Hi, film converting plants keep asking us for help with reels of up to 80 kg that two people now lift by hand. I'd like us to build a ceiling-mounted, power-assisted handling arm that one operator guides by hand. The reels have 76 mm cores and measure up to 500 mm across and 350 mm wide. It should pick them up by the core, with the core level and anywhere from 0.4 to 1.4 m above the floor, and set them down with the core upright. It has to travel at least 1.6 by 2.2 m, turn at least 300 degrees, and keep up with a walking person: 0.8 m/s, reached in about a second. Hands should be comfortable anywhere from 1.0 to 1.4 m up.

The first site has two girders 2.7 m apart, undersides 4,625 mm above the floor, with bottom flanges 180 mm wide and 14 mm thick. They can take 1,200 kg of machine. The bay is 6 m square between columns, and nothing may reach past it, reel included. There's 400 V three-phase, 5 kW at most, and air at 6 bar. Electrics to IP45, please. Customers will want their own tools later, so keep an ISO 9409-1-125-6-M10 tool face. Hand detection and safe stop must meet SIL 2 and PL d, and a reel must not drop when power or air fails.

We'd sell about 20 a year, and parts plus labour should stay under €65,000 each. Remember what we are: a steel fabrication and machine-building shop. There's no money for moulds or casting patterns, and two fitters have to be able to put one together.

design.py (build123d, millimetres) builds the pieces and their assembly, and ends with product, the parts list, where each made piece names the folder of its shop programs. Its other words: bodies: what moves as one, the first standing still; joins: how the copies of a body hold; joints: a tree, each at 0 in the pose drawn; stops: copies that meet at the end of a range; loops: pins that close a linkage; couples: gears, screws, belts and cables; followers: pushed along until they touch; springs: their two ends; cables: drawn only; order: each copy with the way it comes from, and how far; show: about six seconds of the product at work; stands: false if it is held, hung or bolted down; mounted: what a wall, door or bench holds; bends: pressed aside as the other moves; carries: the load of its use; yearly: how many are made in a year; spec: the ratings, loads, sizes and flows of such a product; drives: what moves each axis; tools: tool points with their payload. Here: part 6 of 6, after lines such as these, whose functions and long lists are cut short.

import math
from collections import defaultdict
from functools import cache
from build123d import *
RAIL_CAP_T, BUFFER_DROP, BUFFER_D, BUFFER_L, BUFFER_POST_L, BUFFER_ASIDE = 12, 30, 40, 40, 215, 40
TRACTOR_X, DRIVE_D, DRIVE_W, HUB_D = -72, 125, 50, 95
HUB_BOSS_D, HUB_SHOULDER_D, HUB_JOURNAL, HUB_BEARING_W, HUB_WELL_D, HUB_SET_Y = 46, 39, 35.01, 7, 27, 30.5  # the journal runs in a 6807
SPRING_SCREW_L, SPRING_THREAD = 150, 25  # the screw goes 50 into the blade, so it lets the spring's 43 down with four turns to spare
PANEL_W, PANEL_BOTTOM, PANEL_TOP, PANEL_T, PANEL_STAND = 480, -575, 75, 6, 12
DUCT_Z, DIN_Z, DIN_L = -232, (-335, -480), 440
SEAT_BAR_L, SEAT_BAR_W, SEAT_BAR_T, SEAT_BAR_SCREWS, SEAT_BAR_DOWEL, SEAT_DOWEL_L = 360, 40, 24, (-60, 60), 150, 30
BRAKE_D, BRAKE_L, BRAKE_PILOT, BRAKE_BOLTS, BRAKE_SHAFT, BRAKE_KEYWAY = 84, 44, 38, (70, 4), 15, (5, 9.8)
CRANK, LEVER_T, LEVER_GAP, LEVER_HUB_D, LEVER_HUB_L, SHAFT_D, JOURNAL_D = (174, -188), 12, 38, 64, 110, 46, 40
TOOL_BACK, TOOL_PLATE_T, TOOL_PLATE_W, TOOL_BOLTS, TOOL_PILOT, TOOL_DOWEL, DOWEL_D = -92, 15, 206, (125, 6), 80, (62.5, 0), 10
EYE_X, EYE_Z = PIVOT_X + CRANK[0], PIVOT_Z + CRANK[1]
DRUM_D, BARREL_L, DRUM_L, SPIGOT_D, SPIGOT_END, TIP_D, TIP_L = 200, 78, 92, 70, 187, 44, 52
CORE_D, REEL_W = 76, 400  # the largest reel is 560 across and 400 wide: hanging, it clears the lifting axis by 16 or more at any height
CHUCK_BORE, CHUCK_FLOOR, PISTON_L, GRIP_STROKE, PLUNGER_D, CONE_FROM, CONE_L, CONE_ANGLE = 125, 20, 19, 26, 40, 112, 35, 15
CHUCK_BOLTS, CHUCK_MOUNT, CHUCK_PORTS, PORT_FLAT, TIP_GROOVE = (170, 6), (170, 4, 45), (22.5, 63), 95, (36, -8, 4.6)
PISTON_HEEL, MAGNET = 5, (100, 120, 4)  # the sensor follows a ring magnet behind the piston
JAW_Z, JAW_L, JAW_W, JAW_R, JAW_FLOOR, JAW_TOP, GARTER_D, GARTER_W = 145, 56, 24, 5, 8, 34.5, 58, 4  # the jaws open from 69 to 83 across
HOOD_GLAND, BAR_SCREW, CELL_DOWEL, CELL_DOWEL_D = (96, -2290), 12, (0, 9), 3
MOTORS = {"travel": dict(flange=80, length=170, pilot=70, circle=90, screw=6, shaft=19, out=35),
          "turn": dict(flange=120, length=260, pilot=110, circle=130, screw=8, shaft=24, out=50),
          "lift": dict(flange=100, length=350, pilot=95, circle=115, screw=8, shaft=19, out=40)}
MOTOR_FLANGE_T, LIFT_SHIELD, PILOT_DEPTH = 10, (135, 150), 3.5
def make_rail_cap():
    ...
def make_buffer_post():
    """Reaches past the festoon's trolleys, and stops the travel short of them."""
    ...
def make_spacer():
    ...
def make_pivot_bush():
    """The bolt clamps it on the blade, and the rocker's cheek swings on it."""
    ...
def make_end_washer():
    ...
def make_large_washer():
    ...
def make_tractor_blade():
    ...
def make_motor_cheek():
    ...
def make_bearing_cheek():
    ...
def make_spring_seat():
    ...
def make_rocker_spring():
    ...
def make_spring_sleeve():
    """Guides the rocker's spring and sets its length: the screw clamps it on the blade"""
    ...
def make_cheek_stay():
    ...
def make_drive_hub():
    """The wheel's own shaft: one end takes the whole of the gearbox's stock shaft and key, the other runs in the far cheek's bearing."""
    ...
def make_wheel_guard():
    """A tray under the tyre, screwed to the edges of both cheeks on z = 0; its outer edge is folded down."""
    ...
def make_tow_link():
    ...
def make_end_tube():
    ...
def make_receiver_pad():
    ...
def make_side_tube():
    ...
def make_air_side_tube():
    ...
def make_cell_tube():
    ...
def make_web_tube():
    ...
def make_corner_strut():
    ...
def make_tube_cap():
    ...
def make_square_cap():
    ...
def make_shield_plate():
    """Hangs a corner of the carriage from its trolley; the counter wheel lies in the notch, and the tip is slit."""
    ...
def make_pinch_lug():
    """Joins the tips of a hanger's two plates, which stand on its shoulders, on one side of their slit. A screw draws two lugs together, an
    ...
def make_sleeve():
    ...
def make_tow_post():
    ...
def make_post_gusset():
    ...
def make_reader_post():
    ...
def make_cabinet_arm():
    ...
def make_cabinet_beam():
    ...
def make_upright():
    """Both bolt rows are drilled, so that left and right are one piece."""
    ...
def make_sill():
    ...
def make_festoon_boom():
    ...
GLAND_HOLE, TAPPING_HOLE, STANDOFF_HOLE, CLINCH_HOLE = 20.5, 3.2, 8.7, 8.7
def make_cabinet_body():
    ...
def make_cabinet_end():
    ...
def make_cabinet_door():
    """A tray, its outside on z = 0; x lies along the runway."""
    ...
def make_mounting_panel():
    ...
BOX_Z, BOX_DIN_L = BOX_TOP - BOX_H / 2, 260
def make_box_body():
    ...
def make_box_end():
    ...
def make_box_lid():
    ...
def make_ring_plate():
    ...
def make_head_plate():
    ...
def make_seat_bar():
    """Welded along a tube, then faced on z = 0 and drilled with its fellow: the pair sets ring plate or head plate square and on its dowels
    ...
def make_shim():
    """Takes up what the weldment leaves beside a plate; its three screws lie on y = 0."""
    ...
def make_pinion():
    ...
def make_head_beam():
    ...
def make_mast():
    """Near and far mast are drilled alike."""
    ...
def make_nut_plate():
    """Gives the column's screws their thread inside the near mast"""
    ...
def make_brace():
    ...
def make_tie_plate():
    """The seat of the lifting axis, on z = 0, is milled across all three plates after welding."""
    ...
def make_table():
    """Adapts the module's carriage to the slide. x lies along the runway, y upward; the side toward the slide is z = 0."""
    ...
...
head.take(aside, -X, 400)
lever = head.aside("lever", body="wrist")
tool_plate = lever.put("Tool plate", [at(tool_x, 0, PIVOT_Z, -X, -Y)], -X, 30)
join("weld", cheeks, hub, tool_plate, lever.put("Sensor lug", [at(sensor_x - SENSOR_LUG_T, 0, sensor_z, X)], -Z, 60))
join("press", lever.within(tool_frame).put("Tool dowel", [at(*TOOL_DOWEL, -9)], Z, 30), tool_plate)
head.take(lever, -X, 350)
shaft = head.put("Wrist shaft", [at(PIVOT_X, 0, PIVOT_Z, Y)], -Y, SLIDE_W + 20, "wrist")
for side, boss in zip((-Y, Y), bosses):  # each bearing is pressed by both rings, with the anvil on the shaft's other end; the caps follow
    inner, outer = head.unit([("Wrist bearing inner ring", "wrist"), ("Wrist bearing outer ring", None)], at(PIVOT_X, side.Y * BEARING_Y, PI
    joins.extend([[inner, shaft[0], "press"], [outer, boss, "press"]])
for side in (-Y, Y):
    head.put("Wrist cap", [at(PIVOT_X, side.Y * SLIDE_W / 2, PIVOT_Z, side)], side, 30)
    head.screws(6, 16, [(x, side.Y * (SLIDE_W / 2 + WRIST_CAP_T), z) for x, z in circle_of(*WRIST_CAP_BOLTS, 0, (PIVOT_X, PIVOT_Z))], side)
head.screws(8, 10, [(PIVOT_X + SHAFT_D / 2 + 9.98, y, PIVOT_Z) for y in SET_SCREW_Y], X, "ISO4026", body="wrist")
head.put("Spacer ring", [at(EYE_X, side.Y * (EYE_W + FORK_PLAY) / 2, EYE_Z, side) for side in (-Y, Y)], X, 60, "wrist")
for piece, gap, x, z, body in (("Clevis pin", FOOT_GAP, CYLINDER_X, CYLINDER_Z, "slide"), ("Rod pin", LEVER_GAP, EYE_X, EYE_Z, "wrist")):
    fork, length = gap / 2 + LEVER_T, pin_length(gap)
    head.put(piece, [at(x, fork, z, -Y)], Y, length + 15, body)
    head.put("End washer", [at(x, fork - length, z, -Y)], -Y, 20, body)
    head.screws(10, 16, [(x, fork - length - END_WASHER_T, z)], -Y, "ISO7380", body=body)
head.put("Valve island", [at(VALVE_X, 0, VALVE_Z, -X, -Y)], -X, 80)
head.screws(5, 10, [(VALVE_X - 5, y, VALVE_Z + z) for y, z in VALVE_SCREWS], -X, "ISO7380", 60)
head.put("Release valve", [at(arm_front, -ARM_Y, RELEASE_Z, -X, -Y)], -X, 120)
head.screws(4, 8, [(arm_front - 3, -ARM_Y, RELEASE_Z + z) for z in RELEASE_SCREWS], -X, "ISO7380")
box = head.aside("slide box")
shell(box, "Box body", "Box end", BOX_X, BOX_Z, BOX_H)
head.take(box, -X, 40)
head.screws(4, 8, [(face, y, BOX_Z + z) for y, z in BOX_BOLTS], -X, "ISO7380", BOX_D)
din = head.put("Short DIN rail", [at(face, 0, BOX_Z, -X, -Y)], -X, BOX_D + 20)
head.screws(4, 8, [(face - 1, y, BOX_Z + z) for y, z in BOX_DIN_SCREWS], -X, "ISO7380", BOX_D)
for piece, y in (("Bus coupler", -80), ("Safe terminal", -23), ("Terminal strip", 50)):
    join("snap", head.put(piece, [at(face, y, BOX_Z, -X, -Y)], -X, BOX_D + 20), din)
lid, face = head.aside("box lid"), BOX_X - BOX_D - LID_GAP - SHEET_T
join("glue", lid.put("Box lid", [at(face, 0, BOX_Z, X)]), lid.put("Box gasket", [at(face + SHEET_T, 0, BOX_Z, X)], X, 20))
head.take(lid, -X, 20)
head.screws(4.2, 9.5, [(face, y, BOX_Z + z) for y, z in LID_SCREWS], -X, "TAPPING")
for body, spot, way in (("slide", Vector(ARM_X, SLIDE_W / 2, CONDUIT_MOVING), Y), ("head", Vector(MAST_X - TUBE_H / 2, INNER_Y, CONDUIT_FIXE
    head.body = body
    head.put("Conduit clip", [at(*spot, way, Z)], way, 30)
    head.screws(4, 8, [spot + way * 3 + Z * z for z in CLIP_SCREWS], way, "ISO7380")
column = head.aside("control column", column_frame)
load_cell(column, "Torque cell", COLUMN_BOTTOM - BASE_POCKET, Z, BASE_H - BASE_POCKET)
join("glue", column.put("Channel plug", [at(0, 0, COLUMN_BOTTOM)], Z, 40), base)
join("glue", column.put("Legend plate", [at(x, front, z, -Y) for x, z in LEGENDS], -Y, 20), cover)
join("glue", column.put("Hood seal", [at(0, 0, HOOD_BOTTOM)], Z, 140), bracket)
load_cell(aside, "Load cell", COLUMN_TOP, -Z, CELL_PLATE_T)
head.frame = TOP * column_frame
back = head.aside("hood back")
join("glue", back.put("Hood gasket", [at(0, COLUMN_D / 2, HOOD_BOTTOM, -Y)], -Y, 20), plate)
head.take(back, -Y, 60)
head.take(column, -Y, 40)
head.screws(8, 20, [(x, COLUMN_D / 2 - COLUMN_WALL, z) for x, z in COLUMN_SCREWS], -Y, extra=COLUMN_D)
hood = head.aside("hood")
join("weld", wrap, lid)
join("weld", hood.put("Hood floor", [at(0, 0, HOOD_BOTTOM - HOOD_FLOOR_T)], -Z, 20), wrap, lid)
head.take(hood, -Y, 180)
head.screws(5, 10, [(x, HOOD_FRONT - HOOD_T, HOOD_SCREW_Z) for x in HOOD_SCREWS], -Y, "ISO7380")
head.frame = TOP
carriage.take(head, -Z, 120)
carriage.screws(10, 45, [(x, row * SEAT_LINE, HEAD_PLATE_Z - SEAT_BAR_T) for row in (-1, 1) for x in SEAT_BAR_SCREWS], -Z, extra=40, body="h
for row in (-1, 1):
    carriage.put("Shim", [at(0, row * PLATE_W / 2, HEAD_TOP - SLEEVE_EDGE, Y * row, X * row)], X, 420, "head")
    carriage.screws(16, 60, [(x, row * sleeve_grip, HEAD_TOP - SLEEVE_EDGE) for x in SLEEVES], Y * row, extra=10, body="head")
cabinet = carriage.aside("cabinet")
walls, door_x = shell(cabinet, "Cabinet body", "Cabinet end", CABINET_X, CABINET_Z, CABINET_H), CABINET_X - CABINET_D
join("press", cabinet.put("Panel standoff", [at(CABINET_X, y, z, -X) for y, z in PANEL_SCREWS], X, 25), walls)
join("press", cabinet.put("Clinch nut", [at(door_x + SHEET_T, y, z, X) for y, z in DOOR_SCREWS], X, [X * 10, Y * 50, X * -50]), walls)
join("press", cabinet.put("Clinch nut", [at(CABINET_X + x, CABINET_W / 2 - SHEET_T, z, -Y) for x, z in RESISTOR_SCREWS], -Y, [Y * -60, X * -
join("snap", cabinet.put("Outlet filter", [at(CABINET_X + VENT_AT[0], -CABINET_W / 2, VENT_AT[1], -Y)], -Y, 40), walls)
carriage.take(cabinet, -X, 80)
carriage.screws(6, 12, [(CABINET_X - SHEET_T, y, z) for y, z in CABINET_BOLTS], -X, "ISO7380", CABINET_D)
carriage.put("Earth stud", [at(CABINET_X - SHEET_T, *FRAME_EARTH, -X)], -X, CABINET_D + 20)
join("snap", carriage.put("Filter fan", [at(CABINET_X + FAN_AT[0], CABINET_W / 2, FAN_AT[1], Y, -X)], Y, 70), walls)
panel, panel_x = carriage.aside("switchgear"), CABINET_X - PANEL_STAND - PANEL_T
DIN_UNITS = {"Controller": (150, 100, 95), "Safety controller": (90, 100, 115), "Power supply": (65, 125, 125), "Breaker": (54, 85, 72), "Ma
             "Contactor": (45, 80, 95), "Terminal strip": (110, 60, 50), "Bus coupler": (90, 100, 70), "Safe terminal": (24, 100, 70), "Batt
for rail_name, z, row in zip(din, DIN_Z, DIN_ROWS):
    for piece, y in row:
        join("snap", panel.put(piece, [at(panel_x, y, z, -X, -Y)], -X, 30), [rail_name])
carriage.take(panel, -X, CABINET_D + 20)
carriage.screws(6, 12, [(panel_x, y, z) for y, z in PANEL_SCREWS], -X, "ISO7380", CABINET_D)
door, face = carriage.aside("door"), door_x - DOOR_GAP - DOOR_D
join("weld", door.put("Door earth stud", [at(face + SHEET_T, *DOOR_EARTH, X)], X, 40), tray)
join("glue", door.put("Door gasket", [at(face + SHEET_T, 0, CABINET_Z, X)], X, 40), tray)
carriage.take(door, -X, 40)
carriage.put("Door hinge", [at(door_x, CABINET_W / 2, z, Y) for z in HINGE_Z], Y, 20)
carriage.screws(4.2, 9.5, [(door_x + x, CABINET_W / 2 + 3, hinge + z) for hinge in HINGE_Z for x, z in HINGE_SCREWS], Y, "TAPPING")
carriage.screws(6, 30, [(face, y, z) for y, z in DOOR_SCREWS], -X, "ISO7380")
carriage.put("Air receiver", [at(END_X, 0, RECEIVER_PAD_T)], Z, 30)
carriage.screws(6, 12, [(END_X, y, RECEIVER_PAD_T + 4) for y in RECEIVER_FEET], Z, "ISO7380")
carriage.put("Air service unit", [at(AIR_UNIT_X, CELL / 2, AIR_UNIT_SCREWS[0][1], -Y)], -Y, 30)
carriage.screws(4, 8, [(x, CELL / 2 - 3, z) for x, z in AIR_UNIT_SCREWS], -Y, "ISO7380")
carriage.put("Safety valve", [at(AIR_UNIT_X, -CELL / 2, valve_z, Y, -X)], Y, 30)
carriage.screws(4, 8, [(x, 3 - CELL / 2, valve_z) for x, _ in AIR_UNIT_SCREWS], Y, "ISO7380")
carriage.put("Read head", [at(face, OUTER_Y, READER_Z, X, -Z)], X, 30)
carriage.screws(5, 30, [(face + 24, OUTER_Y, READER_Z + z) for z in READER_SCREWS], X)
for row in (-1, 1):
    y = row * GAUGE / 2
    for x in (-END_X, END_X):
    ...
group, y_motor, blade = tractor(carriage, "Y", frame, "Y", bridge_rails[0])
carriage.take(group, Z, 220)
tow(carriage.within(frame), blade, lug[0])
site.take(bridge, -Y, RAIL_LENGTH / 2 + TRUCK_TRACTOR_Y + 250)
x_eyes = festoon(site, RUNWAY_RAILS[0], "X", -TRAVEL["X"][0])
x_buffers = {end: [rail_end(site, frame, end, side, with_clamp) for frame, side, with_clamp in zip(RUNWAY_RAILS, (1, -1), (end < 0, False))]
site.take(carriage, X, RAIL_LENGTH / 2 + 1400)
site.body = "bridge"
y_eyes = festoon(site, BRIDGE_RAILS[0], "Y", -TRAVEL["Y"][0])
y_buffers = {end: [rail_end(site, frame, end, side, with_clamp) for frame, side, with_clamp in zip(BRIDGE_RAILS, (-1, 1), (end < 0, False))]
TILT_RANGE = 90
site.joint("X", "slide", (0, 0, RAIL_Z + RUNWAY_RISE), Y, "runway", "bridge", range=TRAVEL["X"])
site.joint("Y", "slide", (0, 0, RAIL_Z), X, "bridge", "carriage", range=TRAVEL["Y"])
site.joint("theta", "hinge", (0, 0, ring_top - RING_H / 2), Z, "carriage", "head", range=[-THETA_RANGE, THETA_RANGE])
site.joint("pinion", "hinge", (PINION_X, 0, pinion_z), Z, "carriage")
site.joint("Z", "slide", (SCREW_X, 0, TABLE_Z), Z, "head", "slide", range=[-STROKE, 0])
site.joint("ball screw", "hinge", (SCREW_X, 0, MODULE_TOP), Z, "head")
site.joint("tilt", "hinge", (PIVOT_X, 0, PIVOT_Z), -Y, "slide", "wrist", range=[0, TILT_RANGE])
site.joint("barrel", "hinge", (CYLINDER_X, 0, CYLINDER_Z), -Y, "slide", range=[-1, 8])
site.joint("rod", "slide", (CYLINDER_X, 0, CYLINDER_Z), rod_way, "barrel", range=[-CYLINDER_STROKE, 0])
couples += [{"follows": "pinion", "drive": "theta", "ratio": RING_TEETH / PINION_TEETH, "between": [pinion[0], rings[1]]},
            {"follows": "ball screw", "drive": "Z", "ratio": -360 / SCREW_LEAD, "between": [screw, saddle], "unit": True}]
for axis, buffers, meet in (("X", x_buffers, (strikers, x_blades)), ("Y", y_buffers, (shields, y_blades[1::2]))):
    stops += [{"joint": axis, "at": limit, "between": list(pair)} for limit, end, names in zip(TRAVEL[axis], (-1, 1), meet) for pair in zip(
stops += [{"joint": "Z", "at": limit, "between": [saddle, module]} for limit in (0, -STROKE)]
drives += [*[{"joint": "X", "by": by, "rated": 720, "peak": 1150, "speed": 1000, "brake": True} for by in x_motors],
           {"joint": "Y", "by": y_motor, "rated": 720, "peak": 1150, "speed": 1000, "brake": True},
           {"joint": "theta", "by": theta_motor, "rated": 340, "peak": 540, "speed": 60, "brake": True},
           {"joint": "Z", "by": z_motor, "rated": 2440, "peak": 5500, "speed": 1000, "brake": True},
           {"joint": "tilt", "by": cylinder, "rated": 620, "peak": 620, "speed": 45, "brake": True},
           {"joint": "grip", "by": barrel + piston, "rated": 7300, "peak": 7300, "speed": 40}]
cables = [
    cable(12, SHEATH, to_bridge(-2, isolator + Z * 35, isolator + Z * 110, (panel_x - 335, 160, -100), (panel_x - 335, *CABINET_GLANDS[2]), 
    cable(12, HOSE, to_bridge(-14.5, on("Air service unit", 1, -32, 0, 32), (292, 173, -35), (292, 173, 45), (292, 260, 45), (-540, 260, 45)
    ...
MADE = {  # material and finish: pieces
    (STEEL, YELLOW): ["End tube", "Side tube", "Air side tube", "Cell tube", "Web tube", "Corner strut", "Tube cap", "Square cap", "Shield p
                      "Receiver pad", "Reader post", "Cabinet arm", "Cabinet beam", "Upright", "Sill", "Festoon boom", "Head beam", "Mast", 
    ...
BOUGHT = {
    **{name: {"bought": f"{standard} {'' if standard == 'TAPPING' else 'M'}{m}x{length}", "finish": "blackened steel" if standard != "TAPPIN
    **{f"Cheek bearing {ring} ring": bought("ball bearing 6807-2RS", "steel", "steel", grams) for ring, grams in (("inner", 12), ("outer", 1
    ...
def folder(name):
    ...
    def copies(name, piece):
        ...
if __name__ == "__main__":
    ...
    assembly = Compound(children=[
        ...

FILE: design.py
        *copies("Lock nut", make_nut(12, 18, 10.8, 3.6)),  # Lock nut
        *copies("Motor cheek", make_motor_cheek()),  # Motor cheek
        *copies("Travel gearbox", make_gearbox("travel")),  # Travel gearbox
        *copies("Travel planet carrier", make_carrier("travel")),  # Travel planet carrier
        *copies("Travel sun hub", make_sun("travel")),  # Travel sun hub
        *copies("Drive hub", make_drive_hub()),  # Drive hub
        *copies("Drive tyre", make_ring(HUB_D + 0.1, DRIVE_D + 0.6, DRIVE_W)),  # Drive tyre
        *copies("Spring seat", make_spring_seat()),  # Spring seat
        *copies("Cheek stay", make_cheek_stay()),  # Cheek stay
        *copies("Bearing cheek", make_bearing_cheek()),  # Bearing cheek
        *copies("Cheek bearing inner ring", make_ring(35, 39.2, HUB_BEARING_W)),  # Cheek bearing inner ring
        *copies("Cheek bearing outer ring", make_ring(39.3, 47, HUB_BEARING_W)),  # Cheek bearing outer ring
        *copies("Hub cap", make_turned(HUB_CAP)),  # Hub cap
        *copies("Wheel guard", make_wheel_guard()),  # Wheel guard
        *copies("Travel motor", make_motor("travel")),  # Travel motor
        *copies("Travel rotor", make_rotor("travel")),  # Travel rotor
        *copies("Tractor blade", make_tractor_blade()),  # Tractor blade
        *copies("Pivot bush", make_pivot_bush()),  # Pivot bush
        *copies("Rocker spring", make_rocker_spring()),  # Rocker spring
        *copies("Spring sleeve", make_spring_sleeve()),  # Spring sleeve
        *copies("Large washer", make_large_washer()),  # Large washer
        *copies("End washer", make_end_washer()),  # End washer
        *copies("Tow link", make_tow_link()),  # Tow link
        *copies("Tow bearing", make_turned(TOW_BEARING)),  # Tow bearing
        *copies("Read head", make_read_head()),  # Read head
        *copies("End tube", make_end_tube()),  # End tube
        *copies("Side tube", make_side_tube()),  # Side tube
        *copies("Air side tube", make_air_side_tube()),  # Air side tube
        *copies("Cell tube", make_cell_tube()),  # Cell tube
        *copies("Sleeve", make_sleeve()),  # Sleeve
        *copies("Seat bar", make_seat_bar()),  # Seat bar
        *copies("Web tube", make_web_tube()),  # Web tube
        *copies("Corner strut", make_corner_strut()),  # Corner strut
        *copies("Pinch lug", make_pinch_lug()),  # Pinch lug
        *copies("Shield plate", make_shield_plate()),  # Shield plate
        *copies("Tube cap", make_tube_cap()),  # Tube cap
        *copies("Tow post", make_tow_post()),  # Tow post
        *copies("Post gusset", make_post_gusset()),  # Post gusset
        *copies("Receiver pad", make_receiver_pad()),  # Receiver pad
        *copies("Reader post", make_reader_post()),  # Reader post
        *copies("Square cap", make_square_cap()),  # Square cap
        *copies("Cabinet arm", make_cabinet_arm()),  # Cabinet arm
        *copies("Cabinet beam", make_cabinet_beam()),  # Cabinet beam
        *copies("Upright", make_upright()),  # Upright
        *copies("Sill", make_sill()),  # Sill
        *copies("Festoon boom", make_festoon_boom()),  # Festoon boom
        *copies("Ring plate", make_ring_plate()),  # Ring plate
        *copies("Seat dowel", make_dowel(DOWEL_D, SEAT_DOWEL_L)),  # Seat dowel
        *copies("Cable grip", make_cable_grip()),  # Cable grip
        *copies("Turn gearbox", make_gearbox("turn")),  # Turn gearbox
        *copies("Turn planet carrier", make_carrier("turn")),  # Turn planet carrier
        *copies("Turn sun hub", make_sun("turn")),  # Turn sun hub
        *copies("Pinion", make_pinion()),  # Pinion
        *copies("Slewing ring outer", make_outer_ring()),  # Slewing ring outer
        *copies("Slewing ring inner", make_inner_ring()),  # Slewing ring inner
        *copies("Turn buffer", make_buffer(30, 45, 8, 12)),  # Turn buffer
        *copies("Head plate", make_head_plate()),  # Head plate
        *copies("Turn motor", make_motor("turn")),  # Turn motor
        *copies("Turn rotor", make_rotor("turn")),  # Turn rotor
        *copies("Shim", make_shim()),  # Shim
        *copies("Head beam", make_head_beam()),  # Head beam
        *copies("Mast", make_mast()),  # Mast
        *copies("Nut plate", make_nut_plate()),  # Nut plate
        *copies("Brace", make_brace()),  # Brace
        *copies("Tie plate", make_tie_plate()),  # Tie plate
        *copies("Ball screw", make_ball_screw()),  # Ball screw
        *copies("Coupling", make_coupling()),  # Coupling
        *copies("Coupling housing", make_coupling_housing()),  # Coupling housing
        *copies("Gearbox plate", make_gearbox_plate()),  # Gearbox plate
        *copies("Lift gearbox", make_gearbox("lift")),  # Lift gearbox
        *copies("Lift planet carrier", make_carrier("lift")),  # Lift planet carrier
        *copies("Lift sun hub", make_sun("lift")),  # Lift sun hub
        *copies("Lift motor", make_lift_motor(-3, LIFT_SHIELD[0])),  # Lift motor
        *copies("Lift motor shield", make_lift_motor(*LIFT_SHIELD)),  # Lift motor shield
        *copies("Lift motor brake", make_lift_motor(LIFT_SHIELD[1], MOTORS["lift"]["length"])),  # Lift motor brake
        *copies("Lift rotor", make_rotor("lift")),  # Lift rotor
        *copies("Lift module", make_lift_module()),  # Lift module
        *copies("Lift carriage", make_lift_carriage()),  # Lift carriage
        *copies("Screw foot", make_screw_foot()),  # Screw foot
        *copies("Screw brake", make_screw_brake()),  # Screw brake
        *copies("Screw brake hub", make_brake_hub()),  # Screw brake hub
        *copies("Spacer ring", make_spacer_ring()),  # Spacer ring
        *copies("Foot nut", make_ring(BRAKE_SHAFT, 24, FOOT_NUT_H)),  # Foot nut
        *copies("Brake cap", make_turned(BRAKE_CAP)),  # Brake cap
        *copies("Table", make_table()),  # Table
        *copies("Slide plate", make_slide_plate()),  # Slide plate
        *copies("Nose", make_nose()),  # Nose
        *copies("Wrist boss", make_wrist_boss()),  # Wrist boss
        *copies("Nose cap", make_nose_cap()),  # Nose cap
        *copies("Slide arm", make_slide_arm()),  # Slide arm
        *copies("Shoulder", make_shoulder()),  # Shoulder
        *copies("Stub", make_stub()),  # Stub
        *copies("Yoke ear", make_yoke_ear()),  # Yoke ear
        *copies("Yoke", make_yoke()),  # Yoke
        *copies("Box bracket", make_box_bracket()),  # Box bracket
        *copies("Valve plate", make_valve_plate()),  # Valve plate
        *copies("Chuck barrel", make_chuck_barrel()),  # Chuck barrel
        *copies("Tool dowel", make_dowel(DOWEL_D, 20)),  # Tool dowel
        *copies("Chuck check valve", make_turned(CHUCK_VALVE)),  # Chuck check valve
        *copies("Air fitting", make_turned(AIR_FITTING)),  # Air fitting
        *copies("Grip spring", make_grip_spring()),  # Grip spring
        *copies("Chuck piston", make_chuck_piston()),  # Chuck piston
        *copies("Piston magnet", make_ring(*MAGNET)),  # Piston magnet
        *copies("Grip sensor", make_grip_sensor()),  # Grip sensor
        *copies("Piston seal", make_o_ring(118, 3.5)),  # Piston seal

        *copies("Plunger seal", make_o_ring(33, 3.5)),  # Plunger seal
        *copies("Chuck head", make_chuck_head()),  # Chuck head
        *copies("Chuck tip", make_chuck_tip()),  # Chuck tip
        *copies("Jaw", make_jaw()),  # Jaw
        *copies("Garter ring", make_o_ring(GARTER_D, 3)),  # Garter ring
        *copies("Cylinder foot", make_cylinder_foot()),  # Cylinder foot
        *copies("Cylinder barrel", make_cylinder_barrel()),  # Cylinder barrel
        *copies("Cylinder rod", make_cylinder_rod()),  # Cylinder rod
        *copies("Check valve", make_turned(CHECK_VALVE)),  # Check valve
        *copies("Lever hub", make_lever_hub()),  # Lever hub
        *copies("Lever cheek", make_lever_cheek()),  # Lever cheek
        *copies("Tool plate", make_tool_plate()),  # Tool plate
        *copies("Sensor lug", make_sensor_lug()),  # Sensor lug
        *copies("Reel sensor", make_turned(REEL_SENSOR)),  # Reel sensor
        *copies("Wrist shaft", make_wrist_shaft()),  # Wrist shaft
        *copies("Wrist bearing inner ring", make_ring(JOURNAL_D, 50, 15)),  # Wrist bearing inner ring
        *copies("Wrist bearing outer ring", make_ring(50.06, 68, 15)),  # Wrist bearing outer ring
        *copies("Wrist cap", make_wrist_cap()),  # Wrist cap
        *copies("Clevis pin", make_clevis_pin()),  # Clevis pin
        *copies("Rod pin", make_rod_pin()),  # Rod pin
        *copies("Valve island", make_valve_island()),  # Valve island
        *copies("Release valve", make_release_valve()),  # Release valve
        *copies("Box body", make_box_body()),  # Box body
        *copies("Box end", make_box_end()),  # Box end
        *copies("Cable gland", make_gland()),  # Cable gland
        *copies("Gland nut", make_nut(20, 26, 5)),  # Gland nut
        *copies("Short DIN rail", make_din_rail(BOX_DIN_L)),  # Short DIN rail
        *copies("Bus coupler", make_din_unit(*DIN_UNITS["Bus coupler"])),  # Bus coupler
        *copies("Safe terminal", make_din_unit(*DIN_UNITS["Safe terminal"])),  # Safe terminal
        *copies("Terminal strip", make_din_unit(*DIN_UNITS["Terminal strip"])),  # Terminal strip
        *copies("Box lid", make_box_lid()),  # Box lid
        *copies("Box gasket", make_box_gasket()),  # Box gasket
        *copies("Conduit clip", make_conduit_clip()),  # Conduit clip
        *copies("Column base", make_column_base()),  # Column base
        *copies("Load cell", make_load_cell(dowel=False)),  # Load cell
        *copies("Torque cell", make_load_cell(dowel=True)),  # Torque cell
        *copies("Cell dowel", make_dowel(CELL_DOWEL_D, 10)),  # Cell dowel
        *copies("Channel plug", make_channel_plug()),  # Channel plug
        *copies("Bar plug", make_bar_plug()),  # Bar plug
        *copies("Column", make_column()),  # Column
        *copies("Column shoe", make_column_shoe()),  # Column shoe
        *copies("Column cover", make_column_cover()),  # Column cover
        *copies("Stop guard", make_stop_guard()),  # Stop guard
        *copies("Stop button", make_turned(STOP_BUTTON)),  # Stop button
        *copies("Release key", make_release_key()),  # Release key
        *copies("Button nut", make_ring(22, 28, 5)),  # Button nut
        *copies("Button panel", make_button_panel()),  # Button panel
        *copies("Red button", make_turned(BUTTON)),  # Red button
        *copies("Green button", make_turned(BUTTON)),  # Green button
        *copies("Blue button", make_turned(BUTTON)),  # Blue button
        *copies("Black button", make_turned(BUTTON)),  # Black button
        *copies("Hand sensor", make_turned(HAND_SENSOR)),  # Hand sensor
        *copies("Legend plate", make_legend_plate()),  # Legend plate
        *copies("Control bar", make_control_bar()),  # Control bar
        *copies("Sensor bracket", make_sensor_bracket()),  # Sensor bracket
        *copies("Hood seal", make_hood_seal()),  # Hood seal
        *copies("Cell plate", make_cell_plate()),  # Cell plate
        *copies("Board spacer", make_turned(BOARD_SPACER)),  # Board spacer
        *copies("Handle board", make_handle_board()),  # Handle board
        *copies("Hood back", make_hood_back()),  # Hood back
        *copies("Hood gasket", make_hood_gasket()),  # Hood gasket
        *copies("Hood", make_hood()),  # Hood
        *copies("Hood front", make_hood_front()),  # Hood front
        *copies("Hood floor", make_hood_floor()),  # Hood floor
        *copies("Cabinet body", make_cabinet_body()),  # Cabinet body
        *copies("Cabinet end", make_cabinet_end()),  # Cabinet end
        *copies("Panel standoff", make_ring(6, STANDOFF_HOLE, PANEL_STAND)),  # Panel standoff
        *copies("Clinch nut", make_turned(CLINCH_NUT)),  # Clinch nut
        *copies("Outlet filter", make_louvre(fan=False)),  # Outlet filter
        *copies("Isolator", make_isolator()),  # Isolator
        *copies("Isolator knob", make_isolator_knob()),  # Isolator knob
        *copies("Earth stud", make_turned(EARTH_STUD)),  # Earth stud
        *copies("Filter fan", make_louvre(fan=True)),  # Filter fan
        *copies("Mounting panel", make_mounting_panel()),  # Mounting panel
        *copies("Servo drive", make_book_unit(70, 190, 5)),  # Servo drive
        *copies("Brake resistor", make_book_unit(40, 70, 6)),  # Brake resistor
        *copies("Wiring duct", make_duct()),  # Wiring duct
        *copies("DIN rail", make_din_rail(DIN_L)),  # DIN rail
        *copies("Controller", make_din_unit(*DIN_UNITS["Controller"])),  # Controller
        *copies("Safety controller", make_din_unit(*DIN_UNITS["Safety controller"])),  # Safety controller
        *copies("Power supply", make_din_unit(*DIN_UNITS["Power supply"])),  # Power supply
        *copies("Battery unit", make_din_unit(*DIN_UNITS["Battery unit"])),  # Battery unit
        *copies("Contactor", make_din_unit(*DIN_UNITS["Contactor"])),  # Contactor
        *copies("Mains filter", make_din_unit(*DIN_UNITS["Mains filter"])),  # Mains filter
        *copies("Breaker", make_din_unit(*DIN_UNITS["Breaker"])),  # Breaker
        *copies("Cabinet door", make_cabinet_door()),  # Cabinet door
        *copies("Door earth stud", make_turned(WELD_STUD)),  # Door earth stud
        *copies("Door gasket", make_door_gasket()),  # Door gasket
        *copies("Door hinge", make_hinge()),  # Door hinge
        *copies("Air receiver", make_receiver()),  # Air receiver
        *copies("Air service unit", make_air_unit()),  # Air service unit
        *copies("Safety valve", make_safety_valve()),  # Safety valve
        *copies("Spacer", make_spacer()),  # Spacer
        *copies("Festoon trolley", make_festoon_trolley()),  # Festoon trolley
        *copies("Festoon wheels", make_festoon_wheels()),  # Festoon wheels
        *copies("Festoon clamp", make_festoon_clamp()),  # Festoon clamp
        *copies("Rail cap", make_rail_cap()),  # Rail cap
        *copies("Rail buffer", make_buffer(BUFFER_D, BUFFER_L, 8, RAIL_CAP_T)),  # Rail buffer
        *copies("Buffer post", make_buffer_post()),  # Buffer post
        *copies("Set screw M4x12", make_screw("ISO4026", 4, 12)),  # Set screw M4x12
        *copies("Set screw M5x10", make_screw("ISO4026", 5, 10)),  # Set screw M5x10
        *copies("Set screw M8x10", make_screw("ISO4026", 8, 10)),  # Set screw M8x10
        *copies("Set screw M8x25", make_screw("ISO4026", 8, 25)),  # Set screw M8x25
        *copies("Cap screw M3x6", make_screw("ISO4762", 3, 6)),  # Cap screw M3x6
        *copies("Cap screw M5x16", make_screw("ISO4762", 5, 16)),  # Cap screw M5x16
        *copies("Cap screw M5x20", make_screw("ISO4762", 5, 20)),  # Cap screw M5x20
        *copies("Cap screw M5x30", make_screw("ISO4762", 5, 30)),  # Cap screw M5x30
        *copies("Cap screw M5x55", make_screw("ISO4762", 5, 55)),  # Cap screw M5x55
        *copies("Cap screw M6x16", make_screw("ISO4762", 6, 16)),  # Cap screw M6x16
        *copies("Cap screw M6x20", make_screw("ISO4762", 6, 20)),  # Cap screw M6x20
        *copies("Cap screw M6x25", make_screw("ISO4762", 6, 25)),  # Cap screw M6x25
        *copies("Cap screw M6x30", make_screw("ISO4762", 6, 30)),  # Cap screw M6x30
        *copies("Cap screw M6x80", make_screw("ISO4762", 6, 80)),  # Cap screw M6x80
        *copies("Cap screw M8x20", make_screw("ISO4762", 8, 20)),  # Cap screw M8x20
        *copies("Cap screw M8x25", make_screw("ISO4762", 8, 25)),  # Cap screw M8x25
        *copies("Cap screw M8x30", make_screw("ISO4762", 8, 30)),  # Cap screw M8x30
        *copies("Cap screw M8x35", make_screw("ISO4762", 8, 35)),  # Cap screw M8x35
        *copies("Cap screw M8x100", make_screw("ISO4762", 8, 100)),  # Cap screw M8x100
        *copies("Cap screw M10x25", make_screw("ISO4762", 10, 25)),  # Cap screw M10x25
        *copies("Cap screw M10x30", make_screw("ISO4762", 10, 30)),  # Cap screw M10x30
        *copies("Cap screw M10x45", make_screw("ISO4762", 10, 45)),  # Cap screw M10x45
        *copies("Cap screw M10x70", make_screw("ISO4762", 10, 70)),  # Cap screw M10x70
        *copies("Cap screw M12x50", make_screw("ISO4762", 12, 50)),  # Cap screw M12x50
        *copies("Cap screw M12x55", make_screw("ISO4762", 12, 55)),  # Cap screw M12x55
        *copies("Cap screw M12x60", make_screw("ISO4762", 12, 60)),  # Cap screw M12x60
        *copies("Cap screw M12x80", make_screw("ISO4762", 12, 80)),  # Cap screw M12x80
        *copies("Cap screw M12x110", make_screw("ISO4762", 12, 110)),  # Cap screw M12x110
        *copies("Cap screw M16x60", make_screw("ISO4762", 16, 60)),  # Cap screw M16x60
        *copies("Hexagon screw M10x150", make_screw("ISO4017", 10, SPRING_SCREW_L)),  # Hexagon screw M10x150
        *copies("Button head screw M4x8", make_screw("ISO7380", 4, 8)),  # Button head screw M4x8
        *copies("Button head screw M4x10", make_screw("ISO7380", 4, 10)),  # Button head screw M4x10
        *copies("Button head screw M5x10", make_screw("ISO7380", 5, 10)),  # Button head screw M5x10
        *copies("Button head screw M6x12", make_screw("ISO7380", 6, 12)),  # Button head screw M6x12
        *copies("Button head screw M6x30", make_screw("ISO7380", 6, 30)),  # Button head screw M6x30
        *copies("Button head screw M10x16", make_screw("ISO7380", 10, 16)),  # Button head screw M10x16
        *copies("Tapping screw 4.2x9.5", make_screw("TAPPING", 4.2, 9.5)),  # Tapping screw 4.2x9.5
    ])

product = {
    "name": "CMU 80 overhead load manipulator",
    "yearly": 20,
    "pieces": {**{name: {"folder": folder(name), "material": material, "finish": finish} for (material, finish), names in MADE.items() for name in names}, **BOUGHT},
    "bodies": dict(bodies),
    # Every screw without a lock nut goes in with medium thread locker. The shield plates are welded while bolted to a dummy trolley.
    "joins": joins,
    "joints": sorted(joints, key=lambda joint: ("runway", "bridge", "carriage", "head", "slide", "barrel", "wrist").index(joint["on"])),
    "stops": stops,
    "loops": [{"between": ["rod", "wrist"], "at": point(EYE_X, 0, EYE_Z), "axis": [0, 1, 0]}],
    "couples": couples,
    "followers": followers,
    "bends": bends,
    "springs": springs,
    # The controller slows X, Y and Z to 0.25 m/s over the last 500 before a buffer, and theta to 10 degrees a second over the last 20.
    # The safety controller watches that slow-down on the read heads and encoders, and stops an axis that is too fast.
    "drives": drives,
    "tools": [{"on": spigot[0], "at": point(0, 0, JAW_Z, TOP * tool_frame), "payload_kg": 80}],
    "carries": [{"on": spigot, "newtons": 800}],
    "cables": cables,
    "order": site.steps,
    "show": [{"move": {"X": -300, "Y": -450, "theta": 30, "Z": -520}, "seconds": 0.8},
             {"move": {"grip": GRIP_STROKE}, "seconds": 0.5},
             {"move": {"X": 50, "Y": 150, "theta": 75, "Z": -20, "tilt": TILT_RANGE / 2}, "seconds": 1.1},
             {"move": {"X": 400, "Y": 700, "theta": 120, "Z": -400, "tilt": TILT_RANGE}, "seconds": 1.1},
             {"move": {"grip": 0}, "seconds": 0.5}],
    "stands": False,
    "mounted": hangers,
    "spec": {"grams": 935000, "volts": 400, "watts": 5000, "ip": 45, "mates": [[tool_plate[0], "PCD 125"]],
             "loads": [{"in": barrel[0], "bar": 6}, {"on": spigot[0], "newtons": 800, "way": [0, 0, -1], "at": point(0, 0, DRUM_L + REEL_W / 2, chuck.frame)}],
             "flows": [{"of": "air", "bar": 6, "in": point(0, PORT_FLAT + CHUCK_VALVE_H + 3, CHUCK_PORTS[0], chuck.frame), "out": point(0, -45, CHUCK_PORTS[0], chuck.frame), "bore": 4}]},
}
